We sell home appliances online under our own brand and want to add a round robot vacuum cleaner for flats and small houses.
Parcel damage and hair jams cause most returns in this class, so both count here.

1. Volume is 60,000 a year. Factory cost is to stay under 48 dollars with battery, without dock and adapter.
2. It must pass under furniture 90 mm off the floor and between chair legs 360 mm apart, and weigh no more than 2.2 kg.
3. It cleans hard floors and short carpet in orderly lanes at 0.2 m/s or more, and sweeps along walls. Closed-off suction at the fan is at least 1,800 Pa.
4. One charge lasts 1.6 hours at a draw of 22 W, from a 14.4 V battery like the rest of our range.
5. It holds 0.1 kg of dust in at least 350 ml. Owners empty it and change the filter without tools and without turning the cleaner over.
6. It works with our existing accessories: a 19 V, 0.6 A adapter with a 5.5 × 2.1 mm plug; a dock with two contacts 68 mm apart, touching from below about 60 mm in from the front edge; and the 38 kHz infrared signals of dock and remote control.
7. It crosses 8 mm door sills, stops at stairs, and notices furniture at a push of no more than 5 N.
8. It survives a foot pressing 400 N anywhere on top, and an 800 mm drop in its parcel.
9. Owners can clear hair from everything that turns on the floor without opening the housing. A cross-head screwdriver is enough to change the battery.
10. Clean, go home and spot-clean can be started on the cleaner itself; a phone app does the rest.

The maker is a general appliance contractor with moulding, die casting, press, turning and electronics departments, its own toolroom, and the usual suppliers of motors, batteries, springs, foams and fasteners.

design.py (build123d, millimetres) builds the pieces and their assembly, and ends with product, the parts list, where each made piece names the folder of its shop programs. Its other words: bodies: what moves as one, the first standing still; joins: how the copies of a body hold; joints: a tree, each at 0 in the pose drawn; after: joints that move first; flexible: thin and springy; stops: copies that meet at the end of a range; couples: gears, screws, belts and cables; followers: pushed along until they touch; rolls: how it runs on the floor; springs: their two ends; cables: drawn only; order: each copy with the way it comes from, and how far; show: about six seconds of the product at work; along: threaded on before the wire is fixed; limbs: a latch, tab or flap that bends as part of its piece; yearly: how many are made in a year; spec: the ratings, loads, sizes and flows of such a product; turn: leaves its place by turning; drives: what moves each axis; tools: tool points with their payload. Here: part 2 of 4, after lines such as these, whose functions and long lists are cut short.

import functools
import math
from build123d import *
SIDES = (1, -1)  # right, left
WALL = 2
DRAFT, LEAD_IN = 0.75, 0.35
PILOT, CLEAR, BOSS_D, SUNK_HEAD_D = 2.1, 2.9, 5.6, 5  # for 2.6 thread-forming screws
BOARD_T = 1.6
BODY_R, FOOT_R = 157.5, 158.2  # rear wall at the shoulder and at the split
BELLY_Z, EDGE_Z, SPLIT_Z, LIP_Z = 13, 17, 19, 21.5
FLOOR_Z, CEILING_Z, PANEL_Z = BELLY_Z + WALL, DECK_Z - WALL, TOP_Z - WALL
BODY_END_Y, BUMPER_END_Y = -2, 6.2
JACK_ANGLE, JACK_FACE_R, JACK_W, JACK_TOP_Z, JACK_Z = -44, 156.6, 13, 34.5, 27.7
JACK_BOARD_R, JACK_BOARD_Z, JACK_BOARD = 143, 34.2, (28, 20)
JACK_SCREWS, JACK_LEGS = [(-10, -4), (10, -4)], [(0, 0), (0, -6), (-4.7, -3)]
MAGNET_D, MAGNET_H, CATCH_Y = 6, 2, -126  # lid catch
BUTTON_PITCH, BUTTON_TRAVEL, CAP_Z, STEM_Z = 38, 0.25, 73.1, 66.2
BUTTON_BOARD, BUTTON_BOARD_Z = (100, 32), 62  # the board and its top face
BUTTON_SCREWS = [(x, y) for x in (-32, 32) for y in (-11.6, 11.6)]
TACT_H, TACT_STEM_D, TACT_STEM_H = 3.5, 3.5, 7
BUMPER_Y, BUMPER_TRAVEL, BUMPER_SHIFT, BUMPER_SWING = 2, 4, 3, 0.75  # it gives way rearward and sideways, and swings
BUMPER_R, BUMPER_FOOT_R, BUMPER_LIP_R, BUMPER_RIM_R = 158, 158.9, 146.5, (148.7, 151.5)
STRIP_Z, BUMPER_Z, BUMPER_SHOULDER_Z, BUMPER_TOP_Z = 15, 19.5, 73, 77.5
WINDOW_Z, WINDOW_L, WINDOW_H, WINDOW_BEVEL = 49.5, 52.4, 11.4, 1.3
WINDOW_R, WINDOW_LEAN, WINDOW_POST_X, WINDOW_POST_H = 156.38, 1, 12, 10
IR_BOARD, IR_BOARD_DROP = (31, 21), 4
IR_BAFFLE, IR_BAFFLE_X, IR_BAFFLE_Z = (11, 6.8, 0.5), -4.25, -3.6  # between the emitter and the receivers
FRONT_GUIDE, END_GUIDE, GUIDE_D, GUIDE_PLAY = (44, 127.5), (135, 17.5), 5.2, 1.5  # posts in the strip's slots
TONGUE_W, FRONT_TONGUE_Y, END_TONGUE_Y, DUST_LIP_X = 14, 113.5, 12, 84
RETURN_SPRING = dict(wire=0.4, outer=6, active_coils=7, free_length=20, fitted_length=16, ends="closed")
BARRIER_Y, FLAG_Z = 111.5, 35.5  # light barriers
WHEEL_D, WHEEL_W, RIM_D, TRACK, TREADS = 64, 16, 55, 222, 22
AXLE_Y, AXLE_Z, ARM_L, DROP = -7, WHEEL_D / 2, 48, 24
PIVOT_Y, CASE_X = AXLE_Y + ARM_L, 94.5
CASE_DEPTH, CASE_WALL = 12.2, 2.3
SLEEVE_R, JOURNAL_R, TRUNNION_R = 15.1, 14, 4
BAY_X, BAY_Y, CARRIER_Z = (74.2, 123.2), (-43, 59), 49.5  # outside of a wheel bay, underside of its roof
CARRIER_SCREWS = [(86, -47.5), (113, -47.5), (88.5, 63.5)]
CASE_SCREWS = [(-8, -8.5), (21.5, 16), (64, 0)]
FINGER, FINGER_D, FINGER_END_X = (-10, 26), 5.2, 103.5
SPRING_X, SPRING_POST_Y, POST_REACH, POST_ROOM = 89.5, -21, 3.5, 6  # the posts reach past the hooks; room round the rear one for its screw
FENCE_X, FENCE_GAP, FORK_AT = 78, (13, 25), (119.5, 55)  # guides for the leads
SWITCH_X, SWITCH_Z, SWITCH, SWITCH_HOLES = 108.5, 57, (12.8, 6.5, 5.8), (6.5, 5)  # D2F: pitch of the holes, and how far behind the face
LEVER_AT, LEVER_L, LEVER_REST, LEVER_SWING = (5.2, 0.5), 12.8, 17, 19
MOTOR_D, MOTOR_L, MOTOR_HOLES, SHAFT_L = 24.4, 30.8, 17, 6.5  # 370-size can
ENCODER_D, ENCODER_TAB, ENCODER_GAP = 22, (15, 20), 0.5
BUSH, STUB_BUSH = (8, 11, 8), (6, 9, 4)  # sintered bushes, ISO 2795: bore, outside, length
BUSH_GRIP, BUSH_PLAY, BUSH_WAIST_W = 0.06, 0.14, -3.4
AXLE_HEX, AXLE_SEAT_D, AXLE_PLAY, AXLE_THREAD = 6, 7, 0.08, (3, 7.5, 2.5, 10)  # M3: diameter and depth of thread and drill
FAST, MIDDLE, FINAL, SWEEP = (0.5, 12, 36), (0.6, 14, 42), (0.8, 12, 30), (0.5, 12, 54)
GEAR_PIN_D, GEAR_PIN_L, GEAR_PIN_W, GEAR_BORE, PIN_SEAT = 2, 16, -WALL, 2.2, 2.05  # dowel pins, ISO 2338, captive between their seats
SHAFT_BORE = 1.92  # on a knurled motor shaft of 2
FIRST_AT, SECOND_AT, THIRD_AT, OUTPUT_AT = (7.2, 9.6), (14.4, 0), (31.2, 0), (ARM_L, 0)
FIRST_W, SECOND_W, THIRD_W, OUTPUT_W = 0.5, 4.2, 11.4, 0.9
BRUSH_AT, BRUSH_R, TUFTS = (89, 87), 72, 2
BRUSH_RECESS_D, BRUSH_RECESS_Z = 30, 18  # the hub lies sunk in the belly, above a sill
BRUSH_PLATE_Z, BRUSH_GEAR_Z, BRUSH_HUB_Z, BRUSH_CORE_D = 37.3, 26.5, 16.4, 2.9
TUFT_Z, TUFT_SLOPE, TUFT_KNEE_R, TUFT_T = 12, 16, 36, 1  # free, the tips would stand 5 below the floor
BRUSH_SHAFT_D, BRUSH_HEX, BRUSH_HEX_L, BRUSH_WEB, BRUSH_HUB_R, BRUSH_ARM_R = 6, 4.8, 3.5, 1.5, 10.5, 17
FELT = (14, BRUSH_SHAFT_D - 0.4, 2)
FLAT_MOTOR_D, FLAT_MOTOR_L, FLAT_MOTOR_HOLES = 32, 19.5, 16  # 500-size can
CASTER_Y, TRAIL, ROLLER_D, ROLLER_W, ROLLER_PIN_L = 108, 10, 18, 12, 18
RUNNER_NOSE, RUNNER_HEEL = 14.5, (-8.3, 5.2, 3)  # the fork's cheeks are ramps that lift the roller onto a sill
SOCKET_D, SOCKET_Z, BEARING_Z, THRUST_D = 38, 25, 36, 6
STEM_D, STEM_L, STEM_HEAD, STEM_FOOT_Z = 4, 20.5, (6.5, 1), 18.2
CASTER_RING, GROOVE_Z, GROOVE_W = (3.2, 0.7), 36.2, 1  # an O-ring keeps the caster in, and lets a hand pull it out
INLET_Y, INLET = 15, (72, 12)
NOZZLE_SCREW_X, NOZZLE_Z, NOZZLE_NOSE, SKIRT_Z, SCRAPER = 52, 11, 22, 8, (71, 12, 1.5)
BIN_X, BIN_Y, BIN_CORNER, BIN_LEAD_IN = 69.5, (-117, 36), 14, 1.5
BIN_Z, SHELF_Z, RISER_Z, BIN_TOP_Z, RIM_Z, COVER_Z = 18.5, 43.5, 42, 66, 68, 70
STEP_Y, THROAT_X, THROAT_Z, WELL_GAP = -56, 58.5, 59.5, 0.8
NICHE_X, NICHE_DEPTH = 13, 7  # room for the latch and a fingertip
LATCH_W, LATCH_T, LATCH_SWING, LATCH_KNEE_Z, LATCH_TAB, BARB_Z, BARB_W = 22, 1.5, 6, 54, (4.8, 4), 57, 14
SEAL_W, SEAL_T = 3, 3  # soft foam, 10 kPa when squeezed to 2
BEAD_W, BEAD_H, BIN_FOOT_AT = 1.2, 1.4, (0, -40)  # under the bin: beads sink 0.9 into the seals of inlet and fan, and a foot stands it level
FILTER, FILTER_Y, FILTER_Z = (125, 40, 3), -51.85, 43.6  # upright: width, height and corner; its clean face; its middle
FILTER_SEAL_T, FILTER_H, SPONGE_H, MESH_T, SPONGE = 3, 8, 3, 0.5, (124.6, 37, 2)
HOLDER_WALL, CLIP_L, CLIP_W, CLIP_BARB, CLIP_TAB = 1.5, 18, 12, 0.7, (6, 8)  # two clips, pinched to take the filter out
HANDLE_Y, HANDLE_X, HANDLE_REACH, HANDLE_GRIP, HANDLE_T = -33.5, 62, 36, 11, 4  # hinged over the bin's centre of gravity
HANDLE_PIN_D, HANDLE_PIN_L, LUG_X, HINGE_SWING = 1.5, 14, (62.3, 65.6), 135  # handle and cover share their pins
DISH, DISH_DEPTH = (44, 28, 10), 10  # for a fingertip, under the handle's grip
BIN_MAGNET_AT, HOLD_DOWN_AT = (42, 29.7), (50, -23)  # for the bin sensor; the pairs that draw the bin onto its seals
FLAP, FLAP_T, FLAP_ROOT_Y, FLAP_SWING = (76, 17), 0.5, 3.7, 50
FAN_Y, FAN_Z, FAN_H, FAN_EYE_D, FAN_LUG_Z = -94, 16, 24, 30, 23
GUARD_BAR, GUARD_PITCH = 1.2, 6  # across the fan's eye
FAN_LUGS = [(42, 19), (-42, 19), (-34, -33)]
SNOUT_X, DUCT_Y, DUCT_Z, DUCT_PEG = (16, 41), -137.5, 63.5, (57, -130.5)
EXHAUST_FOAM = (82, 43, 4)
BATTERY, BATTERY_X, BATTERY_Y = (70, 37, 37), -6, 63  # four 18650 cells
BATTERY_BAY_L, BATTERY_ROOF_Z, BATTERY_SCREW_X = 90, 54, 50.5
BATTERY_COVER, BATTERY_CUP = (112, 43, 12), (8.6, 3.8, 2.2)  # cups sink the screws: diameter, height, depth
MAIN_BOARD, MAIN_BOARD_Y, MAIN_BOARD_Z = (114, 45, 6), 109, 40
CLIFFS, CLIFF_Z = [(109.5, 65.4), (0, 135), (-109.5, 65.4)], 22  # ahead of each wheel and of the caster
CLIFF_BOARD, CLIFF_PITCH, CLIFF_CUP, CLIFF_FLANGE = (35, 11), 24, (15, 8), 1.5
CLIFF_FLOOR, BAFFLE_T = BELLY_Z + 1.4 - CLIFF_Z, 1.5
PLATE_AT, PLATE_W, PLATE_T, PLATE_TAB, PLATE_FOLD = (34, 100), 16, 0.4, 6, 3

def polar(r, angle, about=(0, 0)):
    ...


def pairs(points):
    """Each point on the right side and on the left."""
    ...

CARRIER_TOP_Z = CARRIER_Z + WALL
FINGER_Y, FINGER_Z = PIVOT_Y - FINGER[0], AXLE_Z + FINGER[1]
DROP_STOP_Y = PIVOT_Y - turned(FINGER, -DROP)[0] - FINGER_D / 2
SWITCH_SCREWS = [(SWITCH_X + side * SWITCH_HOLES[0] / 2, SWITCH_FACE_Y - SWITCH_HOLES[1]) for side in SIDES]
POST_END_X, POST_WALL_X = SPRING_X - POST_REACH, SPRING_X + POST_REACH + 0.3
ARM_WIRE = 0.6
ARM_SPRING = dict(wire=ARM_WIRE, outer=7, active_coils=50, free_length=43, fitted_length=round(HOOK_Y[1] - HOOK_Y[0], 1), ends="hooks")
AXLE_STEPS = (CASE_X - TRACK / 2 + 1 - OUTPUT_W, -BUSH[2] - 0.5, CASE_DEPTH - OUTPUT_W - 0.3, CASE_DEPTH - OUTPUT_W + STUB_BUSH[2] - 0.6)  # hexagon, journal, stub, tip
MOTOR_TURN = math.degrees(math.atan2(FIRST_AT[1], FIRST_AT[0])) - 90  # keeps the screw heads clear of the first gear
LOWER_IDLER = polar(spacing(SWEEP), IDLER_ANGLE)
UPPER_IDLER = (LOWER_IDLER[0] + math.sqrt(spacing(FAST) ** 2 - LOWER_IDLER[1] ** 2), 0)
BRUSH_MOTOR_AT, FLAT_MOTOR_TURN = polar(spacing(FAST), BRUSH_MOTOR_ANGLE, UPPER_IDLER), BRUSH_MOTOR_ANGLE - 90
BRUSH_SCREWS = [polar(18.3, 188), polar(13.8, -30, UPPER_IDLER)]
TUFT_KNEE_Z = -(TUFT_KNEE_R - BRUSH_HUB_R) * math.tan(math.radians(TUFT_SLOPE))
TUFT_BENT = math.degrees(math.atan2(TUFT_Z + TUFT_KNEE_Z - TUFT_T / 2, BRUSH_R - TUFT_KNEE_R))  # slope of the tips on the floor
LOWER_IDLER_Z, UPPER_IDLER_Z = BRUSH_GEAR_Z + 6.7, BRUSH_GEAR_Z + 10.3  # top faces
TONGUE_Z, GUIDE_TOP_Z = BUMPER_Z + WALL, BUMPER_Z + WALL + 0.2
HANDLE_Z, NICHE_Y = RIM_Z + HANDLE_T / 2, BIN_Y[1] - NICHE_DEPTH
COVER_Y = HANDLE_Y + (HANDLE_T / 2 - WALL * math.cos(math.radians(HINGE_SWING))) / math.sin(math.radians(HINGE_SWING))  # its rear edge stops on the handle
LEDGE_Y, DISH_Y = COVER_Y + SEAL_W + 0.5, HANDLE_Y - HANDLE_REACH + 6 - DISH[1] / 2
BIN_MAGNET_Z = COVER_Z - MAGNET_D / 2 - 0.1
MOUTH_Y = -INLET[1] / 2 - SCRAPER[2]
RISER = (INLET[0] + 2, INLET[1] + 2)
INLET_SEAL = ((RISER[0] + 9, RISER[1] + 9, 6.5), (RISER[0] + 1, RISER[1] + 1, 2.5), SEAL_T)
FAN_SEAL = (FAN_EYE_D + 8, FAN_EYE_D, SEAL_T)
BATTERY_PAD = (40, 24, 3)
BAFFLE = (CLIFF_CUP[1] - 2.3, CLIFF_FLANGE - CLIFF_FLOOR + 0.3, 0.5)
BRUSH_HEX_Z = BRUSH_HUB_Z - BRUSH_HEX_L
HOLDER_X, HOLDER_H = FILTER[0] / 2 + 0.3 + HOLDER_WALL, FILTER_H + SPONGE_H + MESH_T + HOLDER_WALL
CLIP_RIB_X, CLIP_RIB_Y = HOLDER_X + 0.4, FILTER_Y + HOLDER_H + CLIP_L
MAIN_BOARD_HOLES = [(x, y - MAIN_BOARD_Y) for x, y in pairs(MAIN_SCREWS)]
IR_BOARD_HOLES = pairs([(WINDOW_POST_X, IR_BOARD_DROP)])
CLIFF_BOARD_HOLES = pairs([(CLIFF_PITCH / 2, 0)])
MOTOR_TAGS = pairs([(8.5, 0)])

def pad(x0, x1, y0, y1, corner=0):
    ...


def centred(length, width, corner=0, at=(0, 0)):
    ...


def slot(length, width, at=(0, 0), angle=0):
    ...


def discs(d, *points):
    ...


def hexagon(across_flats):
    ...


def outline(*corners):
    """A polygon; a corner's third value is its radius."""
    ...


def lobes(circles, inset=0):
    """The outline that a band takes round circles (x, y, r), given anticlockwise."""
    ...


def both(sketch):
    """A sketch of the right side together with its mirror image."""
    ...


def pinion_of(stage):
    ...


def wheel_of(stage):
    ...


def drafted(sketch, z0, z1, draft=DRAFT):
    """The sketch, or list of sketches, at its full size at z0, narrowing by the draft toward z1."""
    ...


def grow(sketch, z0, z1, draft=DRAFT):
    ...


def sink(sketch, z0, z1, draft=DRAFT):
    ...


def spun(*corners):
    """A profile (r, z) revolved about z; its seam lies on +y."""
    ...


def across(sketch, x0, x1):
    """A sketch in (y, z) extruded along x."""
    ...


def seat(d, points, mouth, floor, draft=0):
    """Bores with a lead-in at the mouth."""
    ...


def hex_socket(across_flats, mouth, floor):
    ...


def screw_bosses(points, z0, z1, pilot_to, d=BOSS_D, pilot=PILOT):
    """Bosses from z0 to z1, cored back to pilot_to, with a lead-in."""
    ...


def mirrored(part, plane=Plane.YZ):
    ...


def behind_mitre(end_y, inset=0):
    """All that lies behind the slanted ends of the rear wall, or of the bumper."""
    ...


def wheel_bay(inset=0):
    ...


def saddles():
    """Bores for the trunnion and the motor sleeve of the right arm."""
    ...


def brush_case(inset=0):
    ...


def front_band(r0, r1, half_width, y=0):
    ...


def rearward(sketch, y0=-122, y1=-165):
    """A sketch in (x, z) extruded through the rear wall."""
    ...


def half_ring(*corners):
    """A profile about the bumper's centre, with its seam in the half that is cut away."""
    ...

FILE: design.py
def make_bumper_strip():
    with BuildPart() as strip:
        spigot_r = BUMPER_FOOT_R - WALL - 0.05
        add(half_ring((BUMPER_FOOT_R, BUMPER_Z), (BUMPER_FOOT_R - 0.1, STRIP_Z, 1.4), (spigot_r - 0.9, STRIP_Z), (spigot_r - 1, BUMPER_Z),
                      (149.6, BUMPER_Z), (149.7, TONGUE_Z), (spigot_r - 0.05, TONGUE_Z), (spigot_r, BUMPER_Z)))
        sink(behind_mitre(BUMPER_END_Y), STRIP_Z - 1, TONGUE_Z + 1, 0)
        # tongues, with the flags for the light barriers and pegs for the springs
        x, end_x = FRONT_GUIDE[0], END_GUIDE[0]
        grow(both(outline((x - TONGUE_W / 2, FRONT_TONGUE_Y, 2), (x + TONGUE_W / 2, FRONT_TONGUE_Y, 2), (x + TONGUE_W / 2, 146), (x - TONGUE_W / 2, 150))), BUMPER_Z, TONGUE_Z, 0)
        grow(front_band(143.5, 152, DUST_LIP_X, BUMPER_Y), BUMPER_Z, TONGUE_Z, 0)
        grow(both(outline((end_x - 8, END_TONGUE_Y), (152, END_TONGUE_Y), (151, 28), (end_x - 8, 28, 2))), BUMPER_Z, TONGUE_Z, 0)
        grow(both(pad(end_x - 2.3, end_x + 2.3, END_TONGUE_Y - 5, END_TONGUE_Y)), BUMPER_Z, TONGUE_Z, 0)
        grow(both(pad(x - 0.7, x + 0.7, FRONT_TONGUE_Y, FRONT_TONGUE_Y + 8)), TONGUE_Z, FLAG_Z, 0.6)
        # pushed from the side, an end slot's slanted edge sends that end back, so only its own flag cuts the beam
        r, y, shift = GUIDE_D / 2, END_GUIDE[1], BUMPER_SHIFT + 0.2
        posts = [(end_x + 0.2, y), (end_x + shift, y + BUMPER_TRAVEL), (end_x - 0.2, y + BUMPER_TRAVEL), (end_x - shift, y)]
        sink(both(lobes([(*post, r) for post in posts])), TONGUE_Z, BUMPER_Z, 0)
        # the front slots let it swing when one side is struck, and their vees centre it again
        half, apex, end = GUIDE_D / 2 + GUIDE_PLAY, FRONT_GUIDE[1] - GUIDE_D / math.sqrt(2), FRONT_GUIDE[1] + GUIDE_D / 2 + BUMPER_TRAVEL
        sink(both(outline((x, apex, 1.5), (x + half, apex + half, 1.5), (x + half, end, 2), (x - half, end, 2), (x - half, apex + half, 1.5))), TONGUE_Z, BUMPER_Z, 0)
    return strip.part


def window_curve(depth):
    """All that lies deeper than this behind the bumper's inner wall."""
    return Solid.make_cylinder(WINDOW_R - depth, 80, Plane((0, -40, -WINDOW_R), (0, 0, -1), (0, 1, 0)))


def make_window():
    with BuildPart() as window:
        grow(slot(WINDOW_L + 5.6, WINDOW_H + 5.6), 1, -9, 1)
        add(window_curve(0.02), mode=Mode.INTERSECT)
        add(window_curve(3.5), mode=Mode.SUBTRACT)
        with BuildPart(mode=Mode.SUBTRACT):
            grow(slot(WINDOW_L, WINDOW_H), 1, -9, 1)
            add(window_curve(2), mode=Mode.SUBTRACT)
        screw_bosses(pairs([(WINDOW_POST_X, 0)]), -3.4, -WINDOW_POST_H, -4.1, 4.4, 1.8)
        with BuildPart():  # guides for the ends of the baffle
            grow(centred(BAFFLE_T + 2.2, IR_BAFFLE[0] + 2.2, 0.5, (IR_BAFFLE_X, 0)), -3, -6, 0)
            sink(centred(6, IR_BAFFLE[0] - 3, 0, (IR_BAFFLE_X, 0)), -3, -6, 0)
            sink(centred(BAFFLE_T, IR_BAFFLE[0], 0, (IR_BAFFLE_X, 0)), IR_BAFFLE_Z, -6, 0)
    return window.part


def make_infrared_baffle():
    """Squeezed between pane and board, it stops what the pane mirrors back"""
    return flat(centred(*IR_BAFFLE), BAFFLE_T)


# Wheel modules

def case_outline(inset=0):
    output = (*OUTPUT_AT, 16)
    return lobes([(0, 0, 15.4), output, (*CASE_SCREWS[2], 4.4), output, (*FIRST_AT, 12.4)], inset)


@functools.cache
def make_gearbox_case_right():
    shoulder = CASE_X - (BAY_X[1] - WALL - 0.3)
    with BuildPart() as case:
        grow(case_outline(), -WALL, CASE_DEPTH - 1.2, 0.6)
        grow(case_outline(1.25), CASE_DEPTH - 1.2, CASE_DEPTH, 0)
        grow(lobes([(-4, 6, 8.5), (*FINGER, 4)]), -WALL, 0.5)
        grow(pad(ARM_L - 2, ARM_L + 4, 14.5, CARRIER_Z - AXLE_Z), -WALL, 1, 0)  # meets the carrier's roof
        with BuildPart(mode=Mode.SUBTRACT):
            grow(case_outline(CASE_WALL - 0.15), CASE_DEPTH, 0, 0.6)
            sink(discs(5.4, *CASE_SCREWS), 0, CASE_DEPTH, 0.6)
        sink(discs(PILOT + 0.08, *CASE_SCREWS), CASE_DEPTH, 0, 0.55)
        grow(discs(4.4, SECOND_AT, THIRD_AT), -WALL, GEAR_PIN_W - 1.2)
        # motor sleeve, which is the outer journal
        grow(discs(2 * SLEEVE_R), -WALL, shoulder, 1)
        grow(discs(2 * JOURNAL_R), shoulder, shoulder - 2.8, 1)
        seat(MOTOR_D + 0.9, [(0, 0)], shoulder - 2.8, -WALL, DRAFT)
        sink(discs(6.5), 0, -WALL, 0)
        sink(discs(3.2, *[polar(side * MOTOR_HOLES / 2, MOTOR_TURN) for side in SIDES]), 0, -WALL, 0)
        # seats of the pins and of the bush
        for at, height in ((FIRST_AT, FIRST_W - 0.1), (SECOND_AT, SECOND_W - 0.1), (THIRD_AT, THIRD_W - 10.6)):
            grow(discs(4.4, at), 0, height)
            seat(PIN_SEAT, [at], height, GEAR_PIN_W)
        grow(discs(BUSH[1] + 3.6, OUTPUT_AT), -WALL, OUTPUT_W - 0.2 - BUSH[2])
        grow(discs(BUSH[1] + 3.6, OUTPUT_AT), 0, OUTPUT_W - 0.4)
        for mouth in (OUTPUT_W - 0.4, OUTPUT_W - 0.2 - BUSH[2]):
            seat(BUSH[1] - 0.02, [OUTPUT_AT], mouth, BUSH_WAIST_W, 0.55)
        # spring anchor inboard, switch finger outboard
        grow(discs(FINGER_D, FINGER), 0.5, CASE_X - POST_END_X, 0.6)
        grow(discs(FINGER_D + 0.05, FINGER), -WALL, CASE_X - FINGER_END_X, 0.6)
        sink(discs(PILOT + 0.08, FINGER), CASE_X - POST_END_X, -1, 0.55)
        sink(discs(PILOT + 0.2, FINGER), CASE_X - FINGER_END_X, -WALL - 0.4, 0.55)
    return case.part


def make_gearbox_case_left():
    return mirrored(make_gearbox_case_right(), Plane.XZ)


@functools.cache
def make_gearbox_cover_right():
    top, shoulder = CASE_DEPTH + WALL, CASE_X - (BAY_X[0] + WALL + 0.3)
    with BuildPart() as cover:
        grow(case_outline(0.1), CASE_DEPTH - 1.1, top)
        sink(case_outline(1.15), CASE_DEPTH - 1.1, CASE_DEPTH, 0)
        grow(discs(2 * TRUNNION_R + 1.6), top, shoulder)
        grow(discs(2 * TRUNNION_R), shoulder, shoulder + 2.7, 0)
        sink(discs(2 * TRUNNION_R - 3.2), shoulder + 2.7, top)
        for at, face in ((FIRST_AT, FIRST_W + 7.3), (SECOND_AT, SECOND_W + 7.8), (THIRD_AT, THIRD_W + 0.3)):
            grow(discs(4.4, at), CASE_DEPTH, face)
            grow(discs(4.4, at), top, top + 1.1)
            seat(PIN_SEAT, [at], face, GEAR_PIN_W + GEAR_PIN_L + 0.1)
        grow(discs(STUB_BUSH[1] + 3.6, OUTPUT_AT), top, CASE_DEPTH + STUB_BUSH[2] + 1.2)
        seat(STUB_BUSH[1] - 0.02, [OUTPUT_AT], CASE_DEPTH, CASE_DEPTH + STUB_BUSH[2], 0.55)
        sink(discs(CLEAR, *CASE_SCREWS), top, CASE_DEPTH, 0)
    return cover.part


def make_gearbox_cover_left():
    return mirrored(make_gearbox_cover_right(), Plane.XZ)


def carrier_window():
    x0, y1 = FENCE_X + 1.6, BAY_Y[1] - WALL - 0.6
    screw_room = [(x0, FENCE_GAP[1] - 1), (x0 - 2.4, FENCE_GAP[1] - 1, 1), (x0 - 2.4, FENCE_GAP[0] + 1, 1), (x0, FENCE_GAP[0] + 1)]
    return outline((x0, -1, 2), (CASE_X + 2.8, -1, 2), (CASE_X + 2.8, FINGER_Y - 4, 1), (FINGER_END_X + 1.5, FINGER_Y - 4, 2), (FINGER_END_X + 1.5, y1, 2), (x0, y1, 2), *screw_room)


def fender(inset):
    with BuildPart(mode=Mode.PRIVATE) as arch:
        grow(pad(TRACK / 2 - WHEEL_W / 2 - 3.5 + inset, BAY_X[1] - inset, BAY_Y[0] - 5, BAY_Y[1]), AXLE_Z, CEILING_Z, 0.6)
        add(across(discs(WHEEL_D + 7 - 2 * inset, (AXLE_Y, AXLE_Z)), BAY_X[0], BAY_X[1] + 1), mode=Mode.INTERSECT)
    return arch.part


def spring_post(d, x0, x1):
    """Level and parallel to the arm's finger, as the spring's hooks lie in one plane."""
    return drafted(discs(d, (SPRING_POST_Y, FINGER_Z)), x0, x1, 0.55).moved(Plane.YZ.location)


@functools.cache
def make_wheel_carrier_right():
    with BuildPart() as carrier:
        grow(wheel_bay(), AXLE_Z, CARRIER_TOP_Z, 0.6)
        add(fender(0))
        for x, y in CARRIER_SCREWS:
            grow(slot(15.4, 9.4, (x, y - math.copysign(3, y)), 90), AXLE_Z, AXLE_Z + 7)
            sink(slot(7.4, 6.2, (x, y - math.copysign(0.6, y)), 90), AXLE_Z + 7, AXLE_Z + WALL)
        sink(wheel_bay(WALL), AXLE_Z, CARRIER_Z, 0.6)
        add(fender(WALL), mode=Mode.SUBTRACT)
        sink(carrier_window(), CARRIER_TOP_Z, CARRIER_Z, 0)
        add(saddles(), mode=Mode.SUBTRACT)
        sink(discs(CLEAR, *CARRIER_SCREWS), AXLE_Z + WALL, AXLE_Z, 0)
        # spring post, drop stop and the seats of the drop switch
        y, top = SPRING_POST_Y, FINGER_Z + 4
        with BuildPart():
            grow(pad(POST_WALL_X, POST_WALL_X + 2.2, BAY_Y[0] + 1, -2), CARRIER_TOP_Z, top, 0.6)
            add(across(outline((BAY_Y[0], CARRIER_TOP_Z), (y - 4, top), (y + 4, top), (-1, CARRIER_TOP_Z)), FENCE_X, BAY_X[1]), mode=Mode.INTERSECT)
        add(spring_post(FINGER_D + 0.05, POST_WALL_X + 0.5, POST_END_X))
        add(spring_post(PILOT + 0.08, POST_END_X, POST_WALL_X), mode=Mode.SUBTRACT)
        grow(pad(CASE_X + 3.2, CASE_X + 5.6, DROP_STOP_Y - 9, DROP_STOP_Y + 0.08), CARRIER_TOP_Z, FINGER_Z + 4.5, 0.6)
        screw_bosses(SWITCH_SCREWS, CARRIER_TOP_Z, SWITCH_Z, CARRIER_TOP_Z, 4.2, 1.6)
        # a fence keeps the leads that pass off the arm; a fork holds the motor's lead
        spans = (BAY_Y[0] + 3, y - POST_ROOM), (y + POST_ROOM, FENCE_GAP[0]), (FENCE_GAP[1], FINGER_Y - 7)
        grow([pad(FENCE_X, FENCE_X + 1.3, *span) for span in spans], CARRIER_TOP_Z, CARRIER_TOP_Z + 7)
        grow([centred(1.4, 4, 0, (FORK_AT[0] + side * 2.3, FORK_AT[1])) for side in SIDES], CARRIER_TOP_Z, CARRIER_TOP_Z + 7)
    return carrier.part


def make_wheel_carrier_left():
    return mirrored(make_wheel_carrier_right())


def make_motor_pinion():
    with BuildPart() as pinion:
        extrude(pinion_of(FAST), 3.5)
        sink(discs(SHAFT_BORE), 0, 3.5, 0)
    return pinion.part


def cluster_gear(driven, wheel_w, driving, length):
    with BuildPart() as gear:
        extrude(wheel_of(driven), wheel_w)
        extrude(pinion_of(driving), length)
        sink(discs(GEAR_BORE), 0, length, 0)
    return gear.part


def make_first_gear():
    return cluster_gear(FAST, 3, FAST, 7)


def make_second_gear():
    return cluster_gear(FAST, 3, MIDDLE, 7.5)


def make_third_gear():
    return cluster_gear(MIDDLE, 3.5, FINAL, 10.5)


def make_output_gear():
    with BuildPart() as gear:
        extrude(wheel_of(FINAL), 6)
        sink(discs(17.6), 6, 2.6)
        grow(discs(AXLE_SEAT_D + 4.4), 2.6, 6)
        seat(AXLE_SEAT_D - 0.08, [(0, 0)], 0, 6)
    return gear.part


def axle_profile():
    """(r, z) from the root of the hexagon to the tip of the stub."""
    (_, root, stub, tip), journal_r, stub_r = AXLE_STEPS, (BUSH[0] - AXLE_PLAY) / 2, (STUB_BUSH[0] - AXLE_PLAY) / 2
    return [(journal_r - 0.3, root), (journal_r, root + 0.3), (journal_r, 0), (AXLE_SEAT_D / 2, 0), (AXLE_SEAT_D / 2, stub), (stub_r, stub), (stub_r, tip - 0.3), (stub_r - 0.3, tip), (0, tip)]


def make_wheel_axle():
    """Steel, so that a foot on the robot doesn't break it; the output gear is pressed onto its knurl."""
    end, root = AXLE_STEPS[:2]
    with BuildPart() as axle:
        add(spun((0, root), *axle_profile()))
        grow(hexagon(AXLE_HEX - AXLE_PLAY), root, end, 0)
        for d, depth in (AXLE_THREAD[:2], AXLE_THREAD[2:]):
            sink(discs(d), end, end + depth, 0)
    return axle.part


def hub_rim(z):
    return drafted(discs(RIM_D), 0, z)


def make_wheel_hub():
    half, boss_end = WHEEL_W / 2, CASE_X - TRACK / 2 + BUSH[2] - OUTPUT_W + 0.6
    with BuildPart() as hub:
        for way in SIDES:
            add(hub_rim(way * half))
            with BuildPart(mode=Mode.SUBTRACT):
                grow(discs(RIM_D - 3.8), way * half, way)
                with PolarLocations(0, 6):
                    sink(pad(8.4 if way < 0 else 5, RIM_D / 2, -0.65, 0.65), way, way * (half - 2))
        grow(discs(18.4), -1, boss_end - 3)  # skirt over the bearing boss, against hair
        sink(discs(15.6), boss_end - 3, -1)
        grow(discs(10.4), -1, boss_end)
        hex_socket(AXLE_HEX, boss_end, -1)
        grow(discs(11), 1, half - 2)
        sink(discs(8), half - 2, 1)
        sink(discs(AXLE_THREAD[0] + 0.2), 1, -1, 0)
    return hub.part


def make_tyre():
    half = WHEEL_W / 2
    with BuildPart() as tyre:
        add(spun((0, -half), (WHEEL_D / 2 - 0.3, -half, 1), (WHEEL_D / 2, -1), (WHEEL_D / 2, 1), (WHEEL_D / 2 - 0.3, half, 1), (0, half)))
        for way in SIDES:
            add(hub_rim(way * half), mode=Mode.SUBTRACT)
            with PolarLocations(0, TREADS, way * 90 / TREADS):
                sink(pad(WHEEL_D / 2 - 1.9, WHEEL_D / 2 + 2, -1.6, 1.6), way * half, way, 1)
    return tyre.part


def coil(spring):
    with BuildPart() as tube:
        grow(discs(spring["outer"]), 0, spring["fitted_length"], 0)
        sink(discs(spring["outer"] - 2 * spring["wire"]), 0, spring["fitted_length"], 0)
    return tube.part


def make_suspension_spring():
    inset = (ARM_SPRING["outer"] - ARM_WIRE) / 2
    eyes = discs(ARM_SPRING["outer"] - 2 * ARM_WIRE, (0, inset), (0, ARM_SPRING["fitted_length"] - inset))
    with BuildPart() as spring:
        add(coil(ARM_SPRING))
        add(rearward(eyes, ARM_SPRING["outer"], -ARM_SPRING["outer"]), mode=Mode.SUBTRACT)
    return spring.part


def make_bumper_spring():
    return coil(RETURN_SPRING)


# Side brushes

def make_brush_motor_plate():
    with BuildPart() as plate:
        grow(brush_case(0.15), 0, WALL, 0)
        grow(discs(6.4, *BRUSH_SCREWS), 0, WALL, 0)
        sink(discs(CLEAR, *BRUSH_SCREWS), 0, WALL, 0)
        for at, top in ((LOWER_IDLER, LOWER_IDLER_Z), (UPPER_IDLER, UPPER_IDLER_Z)):
            grow(discs(4.4, at), 0, top + 0.2 - BRUSH_PLATE_Z)
            seat(PIN_SEAT, [at], top + 0.2 - BRUSH_PLATE_Z, WALL)
        grow(discs(4.4, LOWER_IDLER), WALL, WALL + 1.2)  # shuts its pin in; the motor covers the other
        # a boss holds the brush gear down, and its spigot steadies the top of the shaft
        thrust = BRUSH_GEAR_Z + 3.15 - BRUSH_PLATE_Z
        grow(discs(BOSS_D), 0, thrust)
        grow(discs(BRUSH_CORE_D - 0.25), thrust, thrust - 2.5, 0)
        grow(discs(BRUSH_CORE_D - 0.25), thrust - 2.5, thrust - 3, 35)
        sink(discs(2.4), WALL, thrust + 1.5)
        sink(discs(6.5, BRUSH_MOTOR_AT), 0, WALL, 0)
        sink(discs(2.7, *[polar(side * FLAT_MOTOR_HOLES / 2, FLAT_MOTOR_TURN, BRUSH_MOTOR_AT) for side in SIDES]), 0, WALL, 0)
    return plate.part


def make_brush_gear():
    shoulder = BRUSH_HUB_Z - BRUSH_GEAR_Z
    with BuildPart() as gear:
        extrude(wheel_of(SWEEP), 3)
        grow(discs(BRUSH_SHAFT_D - BUSH_PLAY), 0, shoulder, 0.55)
        grow(hexagon(BRUSH_HEX), shoulder, shoulder - BRUSH_HEX_L, 0.6)
        sink(discs(BRUSH_CORE_D), 3, shoulder + 3, 0.6)
        sink(discs(PILOT), shoulder - BRUSH_HEX_L, shoulder + 3, 0)
    return gear.part


@functools.cache
def make_bristle_tuft():
    root, length = (TUFT_KNEE_R - BRUSH_HUB_R) / math.cos(math.radians(TUFT_SLOPE)), (BRUSH_R - TUFT_KNEE_R) / math.cos(math.radians(TUFT_BENT))
    with BuildPart() as tuft:
        with Locations(Location((BRUSH_HUB_R, 0, 0), (0, TUFT_SLOPE, 0))):
            grow(pad(-1.2, root + 1, -1.2, 1.2), -0.7, 0.7, 0)
        with Locations(Location((TUFT_KNEE_R, 0, TUFT_KNEE_Z), (0, TUFT_BENT, 0))):
            for k in range(-2, 3):
                start = (0, 0.42 * k)
                grow(slot(length, 0.6, polar(length / 2, 3.2 * k, start), 3.2 * k), -TUFT_T / 2, TUFT_T / 2, 0)
    return tuft.part


def tuft_places():
    return [Rotation(0, 0, 360 * k / TUFTS) for k in range(TUFTS)]


def make_brush_hub():
    top, rim, web = BRUSH_HUB_Z - TUFT_Z, BRUSH_RECESS_Z - 0.6 - TUFT_Z, BRUSH_HEX_Z - TUFT_Z
    fall = (BRUSH_ARM_R - BRUSH_HUB_R) * math.tan(math.radians(TUFT_SLOPE))
    with BuildPart() as hub:
        with PolarLocations(0, TUFTS):
            grow(outline((8, -2.7), (BRUSH_ARM_R + 1, -2.2), (BRUSH_ARM_R + 1, 2.2), (8, 2.7)), -5, 3, 0)
        add(spun((0, -2), (BRUSH_HUB_R, -2), (BRUSH_ARM_R - 1, -1.2 - fall), (BRUSH_ARM_R, -fall), (BRUSH_ARM_R - 0.3, 1.6 - fall), (BRUSH_HUB_R, 2), (0, 2)), mode=Mode.INTERSECT)
        grow(discs(2 * BRUSH_HUB_R), 0, rim, 8)
        grow(discs(2 * BRUSH_HUB_R), 0, -2.5, 25)
        sink(discs(16.6), rim, -0.5, 3)
        grow(discs(9), -0.5, top)
        hex_socket(BRUSH_HEX, top, web)
        sink(discs(CLEAR), web, web - BRUSH_WEB, 0)
        sink(discs(5.6), -2.5, web - BRUSH_WEB)
        add([make_bristle_tuft().moved(place) for place in tuft_places()], mode=Mode.SUBTRACT)
    return hub.part


def make_felt_washer():
    return flat(discs(FELT[0]), FELT[2], discs(FELT[1]))


# Caster

def make_caster_fork():
    top, cheek, axle = SOCKET_Z - 1.3, ROLLER_W / 2 + 0.5, (-TRAIL, ROLLER_D / 2)
    runner = lobes([(*axle, 4.2), RUNNER_HEEL, (RUNNER_NOSE - 1, BELLY_Z + 1.5, 1), (RUNNER_NOSE - 0.8, top - 1.5, 1), (0.9 - RUNNER_NOSE, top - 1.5, 1)])
    with BuildPart() as fork:
        grow(discs(SOCKET_D - 3), top, top - WALL, 3)
        for side in SIDES:
            with BuildPart():
                add(across(runner, side * cheek - 4, side * cheek + 4))
                add(drafted(pad(side * (cheek - 0.15), side * (cheek + 2.4), -20, 20), top - 1, 0, 0.6), mode=Mode.INTERSECT)
        grow(discs(8.4), top - WALL, STEM_FOOT_Z + 1)
        grow(discs(THRUST_D + 2.4), top, SOCKET_Z, 43)
        sink(discs(STEM_D - 0.05), SOCKET_Z, STEM_FOOT_Z, 0)
        add(across(discs(GEAR_PIN_D - 0.05, axle), -12, 12), mode=Mode.SUBTRACT)
    return fork.part


def make_caster_roller():
    r, half = ROLLER_D / 2, ROLLER_W / 2
    with BuildPart() as roller:
        with BuildSketch(Plane.XZ):
            with BuildLine():
                ThreePointArc((r - 1.2, -half), (r, 0), (r - 1.2, half))
                Polyline((r - 1.2, half), (0, half), (0, -half), (r - 1.2, -half))
            make_face()
        revolve(axis=Axis.Z)
        for way in SIDES:
            sink(discs(ROLLER_D - 5.2), way * half, way)
            grow(discs(5.6), way, way * (half + 0.2))
        sink(discs(GEAR_BORE), -half - 1, half + 1, 0)
    return roller.part


def make_caster_stem():
    groove, r, neck = GROOVE_Z - STEM_FOOT_Z, STEM_D / 2, CASTER_RING[0] / 2
    with BuildPart() as stem:
        add(spun((0, 0), (STEM_HEAD[0] / 2, 0, 0.3), (STEM_HEAD[0] / 2, STEM_HEAD[1]), (r, STEM_HEAD[1]), (r, groove), (neck, groove),
                 (neck, groove + GROOVE_W), (r, groove + GROOVE_W), (r, STEM_L - 0.3), (r - 0.3, STEM_L), (0, STEM_L)))
    return stem.part

# Air path

def make_nozzle():
    half, back, screws_at = INLET[0] / 2 + 0.7, MOUTH_Y - WALL, pairs([(NOZZLE_SCREW_X, 0)])
    skirt = [(half + 8, 7), (half + 1.6, back), (-half - 1.6, back), (-half - 8, 7), (-half - 6, 7), (-half, MOUTH_Y), (half, MOUTH_Y), (half + 6, 7)]
    ramps = outline((NOZZLE_NOSE + 1, BELLY_Z), (NOZZLE_NOSE + 1, BELLY_Z - 0.7), (12, NOZZLE_Z), (6, NOZZLE_Z), (MOUTH_Y, SKIRT_Z), (back - 5, SKIRT_Z), (back - 5, BELLY_Z))
    with BuildPart() as nozzle:
        grow(pad(-NOZZLE_SCREW_X - 6, NOZZLE_SCREW_X + 6, back - 4, NOZZLE_NOSE, 6), BELLY_Z, NOZZLE_Z)
        grow(outline(*skirt), NOZZLE_Z, SKIRT_Z)
        add(across(ramps, -BIN_X, BIN_X), mode=Mode.INTERSECT)  # it slides over a sill
        sink(pad(-half, half, MOUTH_Y, INLET[1] / 2 + 0.7, 1), NOZZLE_Z, BELLY_Z, 0)
        sink(discs(CLEAR, *screws_at), NOZZLE_Z, BELLY_Z, 0)
        sink(discs(SUNK_HEAD_D + 0.4, *screws_at), NOZZLE_Z, NOZZLE_Z + 1.3, 45)
    return nozzle.part


def flat(outside, thickness, inside=None):
    """A piece cut from sheet."""
    with BuildPart() as piece:
        extrude(outside, thickness)
        if inside:
            extrude(inside, thickness, mode=Mode.SUBTRACT)
    return piece.part


def make_scraper():
    return flat(centred(*SCRAPER[:2], 1), SCRAPER[2])


def make_inlet_seal():
    return flat(centred(*INLET_SEAL[0]), INLET_SEAL[2], centred(*INLET_SEAL[1]))


def make_fan_seal():
    return flat(discs(FAN_SEAL[0]), FAN_SEAL[2], discs(FAN_SEAL[1]))


def exhaust_foam_corners():
    """It lines the duct against noise, and leaves the fan's outlet free."""
    half, height = EXHAUST_FOAM[0] / 2, EXHAUST_FOAM[1]
    return [(x, y, 2) for x, y in ((-half, 0), (SNOUT_X[0], 0), (SNOUT_X[0], FAN_H), (half, FAN_H), (half, height), (-half, height))]


def make_exhaust_foam():
    return flat(outline(*exhaust_foam_corners()), EXHAUST_FOAM[2])


def make_battery_pad():
    return flat(centred(*BATTERY_PAD[:2], 2), BATTERY_PAD[2])


def make_inlet_flap():
    return flat(centred(*FLAP, 2), FLAP_T)


def bin_corners(inset=0, rear=None):
    """Of the bin, with the niche for the latch in front; or of its part ahead of rear."""
    x, front, flank = BIN_X - inset, BIN_Y[1] - inset, NICHE_X + inset * math.tan(math.radians(22.5))
    back = (x, BIN_Y[0] + inset, BIN_CORNER - inset) if rear is None else (x, rear + inset, 4 - inset)
    right = [back, (x, front, BIN_CORNER - inset), (flank + NICHE_DEPTH, front, 7 - inset), (flank, front - NICHE_DEPTH, 2 + inset)]
    return [*right, *[(-x, y, r) for x, y, r in right[::-1]]]


def bin_outline(inset=0, rear=None):
    return outline(*bin_corners(inset, rear))


def behind(y):
    return pad(-BIN_X - 10, BIN_X + 10, BIN_Y[0] - 5, y)


def make_dust_bin():
    floor, shelf, rails = BIN_Z + WALL, SHELF_Z + WALL, FILTER_Z - FILTER[1] / 2 - HOLDER_WALL - 0.4
    with BuildPart() as tub:
        grow(bin_outline(), RIM_Z, BIN_Z)
        sink(behind(STEP_Y + 0.3), BIN_Z, SHELF_Z)  # the step over the fan
        chamfer([edge for face in tub.faces().filter_by(Axis.Z).sort_by(Axis.Z)[:2] for edge in face.edges() if abs(edge.center().Y - STEP_Y) > 1], BIN_LEAD_IN)
        with BuildPart(mode=Mode.SUBTRACT):
            grow(bin_outline(WALL), RIM_Z, floor)
            sink(behind(STEP_Y + 1), BIN_Z, shelf, 0)
            with BuildPart(mode=Mode.SUBTRACT):  # the wall that the filter seals on, with the throat to the clean side
                grow(behind(STEP_Y + 2.3) - behind(STEP_Y - 0.2), BIN_Z, RIM_Z, 0.6)
                sink(centred(2 * THROAT_X, 8, 0, (0, STEP_Y)), RIM_Z, shelf)
        sink(behind(LEDGE_Y), RIM_Z, BIN_TOP_Z, 0)
        # riser of the inlet and outlet to the fan, each with a sealing bead
        grow(centred(RISER[0] + 2 * WALL, RISER[1] + 2 * WALL, 4, (0, INLET_Y)), floor, RISER_Z)
        sink(centred(*RISER, 2, (0, INLET_Y)), BIN_Z, RISER_Z - WALL)
        sink(pad(1 - INLET[0] / 2, INLET[0] / 2 - 1, INLET_Y - RISER[1] / 2 + 0.5, INLET_Y + FLAP_ROOT_Y - 0.7, 3), RISER_Z, RISER_Z - WALL, 0)
        sink(discs(FAN_EYE_D, (0, FAN_Y)), shelf, SHELF_Z, 0)
        for way, feature in ((1, grow), (-1, sink)):
            feature(centred(RISER[0] + 5 + way * BEAD_W, RISER[1] + 5 + way * BEAD_W, 4.5 + way * BEAD_W / 2, (0, INLET_Y)), BIN_Z, BIN_Z - BEAD_H, 0)
            feature(discs(FAN_EYE_D + 4 + way * BEAD_W, (0, FAN_Y)), SHELF_Z, SHELF_Z - BEAD_H, 0)
        grow(discs(4.6, BIN_FOOT_AT), BIN_Z, BIN_Z - BEAD_H)
        # seats of the magnets, rails under the filter holder and ribs for its clips
        x, y = HOLD_DOWN_AT
        grow(both(discs(MAGNET_D + 3, HOLD_DOWN_AT) + pad(x - 0.7, x + 0.7, STEP_Y + 1.5, y)), floor, rails, 0)
        seat(MAGNET_D + 0.1, pairs([HOLD_DOWN_AT]), BIN_Z, BIN_Z + MAGNET_H)
        grow(both(pad(CLIP_RIB_X - 0.25, BIN_X - 1.2, CLIP_RIB_Y - 0.1, CLIP_RIB_Y + 2.1)), floor, FILTER_Z + CLIP_W / 2 + 2, 0.6)
        # barb for the cover's latch, with a ramp from the rim
        add(across(outline((NICHE_Y - 1, BARB_Z), (NICHE_Y + 0.9, BARB_Z), (NICHE_Y + 0.9, BARB_Z + 0.8), (NICHE_Y - 0.1, RIM_Z), (NICHE_Y - 1, RIM_Z)), -BARB_W / 2, BARB_W / 2))
    return tub.part


def handle_pin_way(d, x0, x1):
    return across(discs(d, (HANDLE_Y, HANDLE_Z)), *sorted((x0, x1)))


def finger_dish(depth=0):
    return drafted(centred(DISH[0] + 1.3 * depth, DISH[1] + 1.3 * depth, DISH[2] + 0.65 * depth, (0, DISH_Y)), RIM_Z - depth, RIM_Z - DISH_DEPTH - depth, 25)


def make_bin_top():
    """Welded on, it shuts the clean side for good, and carries the hinge."""
    with BuildPart() as top:
        grow(bin_outline() & behind(LEDGE_Y), BIN_TOP_Z, RIM_Z, 0)
        grow((bin_outline(WALL + 0.15) - bin_outline(WALL + 1.45)) & behind(STEP_Y - 1), BIN_TOP_Z, BIN_TOP_Z - 1.5, 0)
        grow(pad(0.1 - THROAT_X, THROAT_X - 0.1, STEP_Y + 0.2, STEP_Y + 1.85), BIN_TOP_Z, THROAT_Z)  # upper edge of the filter's seat
        add(finger_dish(WALL))
        add(finger_dish(), mode=Mode.SUBTRACT)
        grow(both(pad(*LUG_X, HANDLE_Y - 3, HANDLE_Y + 3)), RIM_Z, HANDLE_Z + 2.3)
        add(handle_pin_way(HANDLE_PIN_D - 0.05, -BIN_X, BIN_X), mode=Mode.SUBTRACT)
    return top.part


def latch_profile():
    """(y, z): down its outer face to the tip of the flared tab, and up its inner face."""
    y, (out, down) = NICHE_Y, LATCH_TAB
    return [(y + LATCH_T, COVER_Z), (y + LATCH_T, LATCH_KNEE_Z), (y + LATCH_T + out, LATCH_KNEE_Z - down),
            (y + 0.5 + out, LATCH_KNEE_Z - down - 1.1), (y + 0.18, LATCH_KNEE_Z - 0.7), (y, COVER_Z)]


def latch_room(reach=12):
    return drafted(pad(-LATCH_W / 2, LATCH_W / 2, NICHE_Y - 2, NICHE_Y + reach), COVER_Z, SHELF_Z, 0.6)


def latch_window():
    return across(pad(NICHE_Y - 0.1, NICHE_Y + LATCH_T + 1, BARB_Z - 0.05, COVER_Z - 1), -BARB_W / 2 - 0.2, BARB_W / 2 + 0.2)


def make_bin_cover():
    """The door of the dust chamber: hinged at the rear, with one latch in front."""
    top, lip_z, (x, y) = COVER_Z + WALL, BIN_MAGNET_Z - MAGNET_D / 2, BIN_MAGNET_AT
    with BuildPart() as cover:
        grow(bin_outline(0, COVER_Y), COVER_Z, top)
        with BuildPart():  # a lip keeps it flat on its seal
            grow(bin_outline(SEAL_W + 0.2), COVER_Z, lip_z)
            sink(bin_outline(SEAL_W + 1.9), lip_z, COVER_Z)
            sink(behind(LEDGE_Y + 3), lip_z, COVER_Z)
        grow(pad(x - MAGNET_D / 2 - 1.3, x + MAGNET_D / 2 + 1.3, y - 1.3, y + MAGNET_H + 0.5), COVER_Z, lip_z)
        sink(pad(x - MAGNET_D / 2 - 0.1, x + MAGNET_D / 2 + 0.1, y - 0.05, y + MAGNET_H + 0.05), lip_z, COVER_Z - 0.1, 0)
        grow(pad(-LATCH_W / 2, LATCH_W / 2, NICHE_Y - 1, NICHE_Y + LATCH_T), COVER_Z, top)
        add(across(outline(*latch_profile()), -LATCH_W, LATCH_W) & latch_room())
        add(latch_window(), mode=Mode.SUBTRACT)
        knuckle = discs(HANDLE_T - 0.2, (HANDLE_Y, HANDLE_Z)) + pad(HANDLE_Y - 0.6, COVER_Y + 4, COVER_Z, top)
        add([across(knuckle, *sorted((side * (LUG_X[1] + 0.3), side * (BIN_X - 0.3)))) for side in SIDES])
        add(handle_pin_way(HANDLE_PIN_D + 0.2, -BIN_X, BIN_X), mode=Mode.SUBTRACT)
    return cover.part


def make_bin_handle():
    half, leg = HANDLE_T / 2, HANDLE_X - 8
    plan = outline((HANDLE_X, 0), (HANDLE_X, -HANDLE_REACH, 14), (-HANDLE_X, -HANDLE_REACH, 14), (-HANDLE_X, 0),
                   (-leg, 0), (-leg, HANDLE_GRIP - HANDLE_REACH, 7), (leg, HANDLE_GRIP - HANDLE_REACH, 7), (leg, 0))
    with BuildPart() as handle:
        for way in SIDES:
            grow(plan, 0, way * half, 0)
            add(across(discs(HANDLE_T), *sorted((way * leg, way * HANDLE_X))))
        for side in SIDES:
            add(across(discs(HANDLE_PIN_D + 0.2), *sorted((side * (BIN_X - HANDLE_PIN_L - 0.3), side * HANDLE_X))), mode=Mode.SUBTRACT)
    return handle.part


def make_cover_seal():
    return flat(bin_outline(0, COVER_Y), SEAL_T, bin_outline(SEAL_W, COVER_Y))


def filter_size(inset=0):
    return FILTER[0] - 2 * inset, FILTER[1] - 2 * inset, max(FILTER[2] - inset, 1)


def make_filter_seal():
    return flat(centred(*filter_size()), FILTER_SEAL_T, centred(*filter_size(SEAL_W)))


def clip_profile():
    """(x, z) of the right clip: up its outer face, over the barb to the tab that bends in for a finger, and down again."""
    z, (inward, on), inner = HOLDER_H + CLIP_L, CLIP_TAB, HOLDER_X - HOLDER_WALL - 0.15
    crest, neck = CLIP_RIB_X + CLIP_BARB, CLIP_RIB_X - 0.2
    return [(HOLDER_X, HOLDER_H), (HOLDER_X + 0.15, z - 5), (crest, z - 1), (crest, z), (neck, z), (neck - 0.05, z + 3), (neck - inward, z + 3 + on),
            (neck - inward - 1.3, z + 2 + on), (inner - 0.25, z + 2.4), (inner, HOLDER_H)]


def clip_room():
    return drafted(centred(2 * BIN_X, CLIP_W), HOLDER_H, HOLDER_H + 2 * CLIP_L, 0.6)


def make_filter_holder():
    grid = HOLDER_H - HOLDER_WALL
    with BuildPart() as holder:
        grow(centred(*filter_size(-0.3 - HOLDER_WALL)), HOLDER_H, 1, 0.6)
        sink(centred(*filter_size(-0.3)), 1, FILTER_H, 0.6)
        sink(centred(SPONGE[0] + 0.8, SPONGE[1] + 0.4, SPONGE[2]), FILTER_H, grid, 0.6)
        with GridLocations(15.9, 0, 8, 1):
            sink(centred(14, SPONGE[1] - 4, 2), grid, HOLDER_H, 0)
        add(rearward(both(outline(*clip_profile())), CLIP_W, -CLIP_W) & clip_room())
    return holder.part


def make_filter_mesh():
    """Keeps hair and fluff in the dust chamber."""
    return flat(centred(*SPONGE), MESH_T)


def make_filter_sponge():
    return flat(centred(*SPONGE), SPONGE_H)


def make_pleated_filter():
    pleats = [(2 * k - FILTER[0] / 2, FILTER_H - 0.9 if k % 2 else 0.3) for k in range(FILTER[0] // 2 + 1)]
    with BuildPart() as cartridge:
        add(rearward(outline(*pleats, *[(x, z + 0.6) for x, z in pleats[::-1]]), FILTER[1] / 2, -FILTER[1] / 2))
        add(drafted(centred(*filter_size(1)), 0, FILTER_H, 0), mode=Mode.INTERSECT)
        add(flat(centred(*FILTER), FILTER_H, centred(*filter_size(SEAL_W))))
    return cartridge.part


def duct_plan(inset=0):
    right = [(44 - 0.2 * inset, DUCT_Y - inset), (82 - 0.8 * inset, -122 - 1.4 * inset), (102 - 1.2 * inset, -152)]
    return outline(*right, (0, -175), *[(-x, y) for x, y in right[::-1]])


def duct_notch():
    return drafted(pad(SNOUT_X[0] + 1.2, SNOUT_X[1] - 1.2, DUCT_Y - 4, DUCT_Y + 2), FLOOR_Z, FAN_Z + FAN_H - 1.2)


def duct_limit():
    return spun((0, FLOOR_Z), (FOOT_R - 7, FLOOR_Z), (FOOT_R - 4.3, EDGE_Z), (FOOT_R - 5, DUCT_Z), (0, DUCT_Z))


def make_exhaust_duct():
    with BuildPart() as duct:
        grow(duct_plan(), FLOOR_Z, DUCT_Z)
        grow(discs(6.4, *pairs([DUCT_PEG])), FLOOR_Z, FLOOR_Z + 4.8)
        sink(duct_plan(WALL), FLOOR_Z, DUCT_Z - WALL)
        add(duct_limit(), mode=Mode.INTERSECT)
        add(duct_notch(), mode=Mode.SUBTRACT)
        seat(3, pairs([DUCT_PEG]), FLOOR_Z, FLOOR_Z + 3.3)
    return duct.part


# Battery cover, sensors, contacts and boards

def make_battery_cover():
    screws = pairs([(BATTERY_SCREW_X, 0)])
    with BuildPart() as cover:
        grow(centred(*BATTERY_COVER), 0, WALL)
        grow(discs(BATTERY_CUP[0], *screws), WALL, BATTERY_CUP[1])
        sink(discs(CLEAR, *screws), 0, BATTERY_CUP[1], 0)
        sink(discs(5.6, *screws), 0, BATTERY_CUP[2])
    return cover.part


def make_drop_sensor_lens():
    bottom = BELLY_Z + 0.2 - CLIFF_Z
    with BuildPart() as lens:
        grow(slot(*CLIFF_BOARD), 0, CLIFF_FLANGE, 0)
        grow(centred(*CLIFF_CUP, 2), 0, bottom)
        with BuildPart(mode=Mode.SUBTRACT):
            grow(centred(CLIFF_CUP[0] - 2.2, CLIFF_CUP[1] - 2.2, 0.9), CLIFF_FLANGE, CLIFF_FLOOR)
            sink(both(pad(BAFFLE_T / 2, BAFFLE_T / 2 + 1.2, -CLIFF_CUP[1] / 2, CLIFF_CUP[1] / 2)), CLIFF_FLOOR, CLIFF_FLOOR + 2.8, 0)  # guides of the baffle
        sink(discs(CLEAR, *pairs([(CLIFF_PITCH / 2, 0)])), 0, CLIFF_FLANGE, 0)
    return lens.part


def make_drop_sensor_baffle():
    """Stands between emitter and receiver, squeezed by their board."""
    return flat(centred(*BAFFLE), BAFFLE_T)


def make_charging_plate(folded=True):
    """Its tabs pass through the floor and are bent over inside."""
    t, y, rise = PLATE_T, PLATE_W / 2 + PLATE_T, PLATE_T + WALL
    if folded:
        tab = [(y + t, rise + t, 2 * t), (y - t - PLATE_FOLD, rise + t), (y - t - PLATE_FOLD, rise), (y, rise, t)]
    else:
        top = rise - t + math.pi * 0.75 * t + PLATE_FOLD
        tab = [(y + t, top), (y, top)]
    right = [(y + t, 0, 2 * t), *tab, (y, t, t)]
    with BuildPart() as plate:
        grow(centred(PLATE_W, PLATE_W - 2, 1.5), 0, t, 0)
        add(across(outline(*right, *[(-corner[0], *corner[1:]) for corner in right[::-1]]), -PLATE_TAB / 2, PLATE_TAB / 2))
    return plate.part


def board(shape, holes, d=CLEAR):
    return flat(shape, BOARD_T, discs(d, *holes))


def make_main_board():
    return board(centred(*MAIN_BOARD), MAIN_BOARD_HOLES)


def make_button_board():
    return board(centred(*BUTTON_BOARD, 3), BUTTON_SCREWS)


def make_jack_board():
    with BuildPart() as jack_board:
        add(board(centred(*JACK_BOARD, 2), JACK_SCREWS))
        sink(discs(1.6, *JACK_LEGS), 0, BOARD_T, 0)
    return jack_board.part


def make_infrared_board():
    return board(centred(*IR_BOARD, 2), IR_BOARD_HOLES, 2.4)


def make_drop_sensor_board():
    return board(slot(*CLIFF_BOARD), CLIFF_BOARD_HOLES)


def make_encoder_board():
    with BuildPart() as encoder:
        extrude(lobes([(0, 0, ENCODER_D / 2), (ENCODER_TAB[0] / 2 - 1.5, ENCODER_TAB[1] - 1.5, 1.5), (1.5 - ENCODER_TAB[0] / 2, ENCODER_TAB[1] - 1.5, 1.5)]), BOARD_T)
        sink(discs(3), 0, BOARD_T, 0)
        sink(discs(1.6, *MOTOR_TAGS), 0, BOARD_T, 0)
    return encoder.part



def make_screw(d, length, head_d=None, pointed=True):
    """Pan head with a cross recess; head_d gives it a washer flange."""
    r, head_r, head_h = d / 2, round(1.9 * d, 1) / 2, 0.8 * d
    tip = [(0.1 * d, -length), (r, 0.8 * d - length)] if pointed else [(0.38 * d, -length), (r, 0.12 * d - length)]
    flange = [(head_d / 2, 0), (head_d / 2, 0.6), (head_r, 0.6)] if head_d else [(head_r, 0)]
    with BuildPart() as screw:
        add(spun((0, -length), *tip, (r, 0), *flange, (head_r, 0.55 * head_h), (0.65 * head_r, head_h), (0, head_h)))
        for size in ((d, 0.22 * d), (0.22 * d, d)):
            sink(centred(*size), head_h, 0.4 * head_h, 0)
    return screw.part


def make_sunk_screw(d, length):
    with BuildPart() as screw:
        add(spun((0, -length), (0.1 * d, -length), (d / 2, 0.8 * d - length), (d / 2, (d - SUNK_HEAD_D) / 2), (SUNK_HEAD_D / 2, 0), (0, 0)))
        for size in ((d, 0.22 * d), (0.22 * d, d)):
            sink(centred(*size), 0, -0.4 * d, 0)
    return screw.part


def make_pin(d, length):
    with BuildPart() as pin:
        grow(discs(d), 0, length, 0)
        chamfer(pin.edges().filter_by(GeomType.CIRCLE), d / 10)
    return pin.part


def make_ring(bore, d, length):
    return flat(discs(d), length, discs(bore) if bore else None)


def make_o_ring(bore, cord):
    with BuildPart() as ring:
        Torus((bore + cord) / 2, cord / 2)
    return ring.part


def make_motor_can(d, length, holes, screw_d, tag_l):
    with BuildPart() as can:
        add(spun((1.05, -length), (d / 2, -length, 0.5), (d / 2, 0, 1), (3.15, 0), (3.15, 1.6), (1.05, 1.6)))
        sink(discs(d - 7), -4.6, 1.5 - length, 0)
        sink(discs(screw_d, *pairs([(holes / 2, 0)])), 0, -4.5, 0)
        grow(discs(4, *MOTOR_TAGS), -length, -length - ENCODER_GAP, 0)
        grow(discs(1.5, *MOTOR_TAGS), -length, -length - tag_l, 0)
    return can.part


def make_motor_rotor(d, length, tail=0):
    """Shaft, three-pole armature and commutator."""
    with BuildPart() as rotor:
        grow(discs(d - 7.8), -5, 6.5 - length, 0)
        with PolarLocations(0, 3):
            sink(pad(3, d / 2, -0.7, 0.7), 0, -length, 0)
        grow(discs(4.6), 6.5 - length, 2 - length, 0)
        grow(discs(2), -length - tail, SHAFT_L, 0)
    return rotor.part


def volute(inset=0):
    with BuildSketch() as sketch:
        add(lobes([(0, 0, 34), (3.5, 0, 37)], inset))
        add(pad(SNOUT_X[0] + inset, SNOUT_X[1] - inset, DUCT_Y - FAN_Y + 0.1 - inset, 0))
    return sketch.sketch


def make_fan_housing():
    with BuildPart() as fan:
        grow(volute(), 0, FAN_H, 0)
        for x, y in FAN_LUGS:
            grow(lobes([(x, y, 4), (0.7 * x, 0.7 * y, 6)]), FAN_LUG_Z - FAN_Z, FAN_LUG_Z - FAN_Z + WALL, 0)
        sink(volute(1.5), 1.5, FAN_H - 1.5, 0)
        sink(discs(FAN_EYE_D), FAN_H, FAN_H - 2, 0)
        with GridLocations(GUARD_PITCH, 0, 4, 1):
            grow(centred(GUARD_BAR, FAN_EYE_D + 2), FAN_H - 1.5, FAN_H, 0)
        sink(discs(CLEAR, *FAN_LUGS), 0, FAN_H, 0)
        grow(discs(24), 1.5, 9, 0)  # stator of the outer-rotor motor
        sink(discs(3.1), 9, 1.5, 0)
    return fan.part


def make_fan_impeller():
    """It turns clockwise from above, as the volute opens; its blades lean back."""
    top = FAN_H - 2.5
    with BuildSketch() as blade:
        with BuildLine():
            ThreePointArc(polar(14, -4.5), polar(22, 20.5), polar(29.8, 52.5))
            Line(polar(29.8, 52.5), polar(29.8, 56))
            ThreePointArc(polar(29.8, 56), polar(22, 24), polar(14, 0))
            Line(polar(14, 0), polar(14, -4.5))
        make_face()
    with BuildPart() as impeller:
        add(spun((0, 1.6), (1.5, 1.6), (1.5, 9.5), (12.5, 9.5), (12.5, 3), (14.5, 3), (14.5, 8), (30, 8), (30, 9.5), (15, 9.5), (11, 13), (3, 15), (0, 15)))
        with PolarLocations(0, 11):
            grow(blade.sketch, 9, top - 1, 0)
        add(make_ring(FAN_EYE_D + 1, 60, 1).moved(Location((0, 0, top - 1))))
    return impeller.part


def make_battery():
    with BuildPart() as pack:
        add(across(centred(*BATTERY[1:], 9, (0, BATTERY[2] / 2)), -BATTERY[0] / 2, BATTERY[0] / 2))
    return pack.part


def make_jack():
    """Face at y = 0, bore for a 5.5 x 2.1 barrel plug."""
    top = JACK_BOARD_Z - JACK_Z
    with BuildPart() as jack:
        grow(pad(-JACK_W / 2 + 0.2, JACK_W / 2 - 0.2, 0, 1.8), SPLIT_Z - JACK_Z, top, 0)
        grow(pad(-4.5, 4.5, 1.8, 14.4), -4.5, top, 0)
        add(rearward(discs(6.3), 10, -1), mode=Mode.SUBTRACT)
        add(rearward(discs(2), 10, 1.5))
        grow([centred(0.4, 1, 0, (x + 0.2 * (x < 0), y + JACK_FACE_R - JACK_BOARD_R)) for x, y in JACK_LEGS], top - 1, top + BOARD_T + 1, 0)
    return jack.part


def make_tact_switch():
    with BuildPart() as switch:
        grow(centred(6, 6, 0.4), 0, TACT_H, 0)
        sink(discs(TACT_STEM_D + 0.1), TACT_H, 1.5 - BUTTON_TRAVEL, 0)
    return switch.part


def make_tact_stem():
    with BuildPart() as stem:
        grow(discs(TACT_STEM_D), 1.5, TACT_STEM_H, 0)
    return stem.part


def make_drop_switch():
    """Subminiature microswitch lying flat, its face at y = 0."""
    length, height, half = SWITCH[0], SWITCH[1], SWITCH[2] / 2
    with BuildPart() as switch:
        grow(pad(-length / 2, length / 2, -height, 0, 0.4), -half, half, 0)
        grow(discs(2, LEVER_AT), -half, half, 0)
        sink(discs(2.4, LEVER_AT), 0.8 - half, half - 0.8, 0)
        sink(discs(0.9, LEVER_AT), -half, half, 0)
        sink(discs(2.1, *pairs([(SWITCH_HOLES[0] / 2, -SWITCH_HOLES[1])])), -half, half, 0)
        for x in (-5.1, 0, 5.1):
            grow(pad(x - 0.25, x + 0.25, -height - 3.3, -height), -0.6, 0.6, 0)
    return switch.part


def make_drop_switch_lever():
    half = SWITCH[2] / 2
    with BuildPart() as lever:
        with Locations(Location((*LEVER_AT, 0), (0, 0, -LEVER_REST))):
            grow(pad(-LEVER_L, 0, -0.15, 0.15), 0.9 - half, half - 0.9, 0)
            grow(discs(0.8), -half, half, 0)
    return lever.part
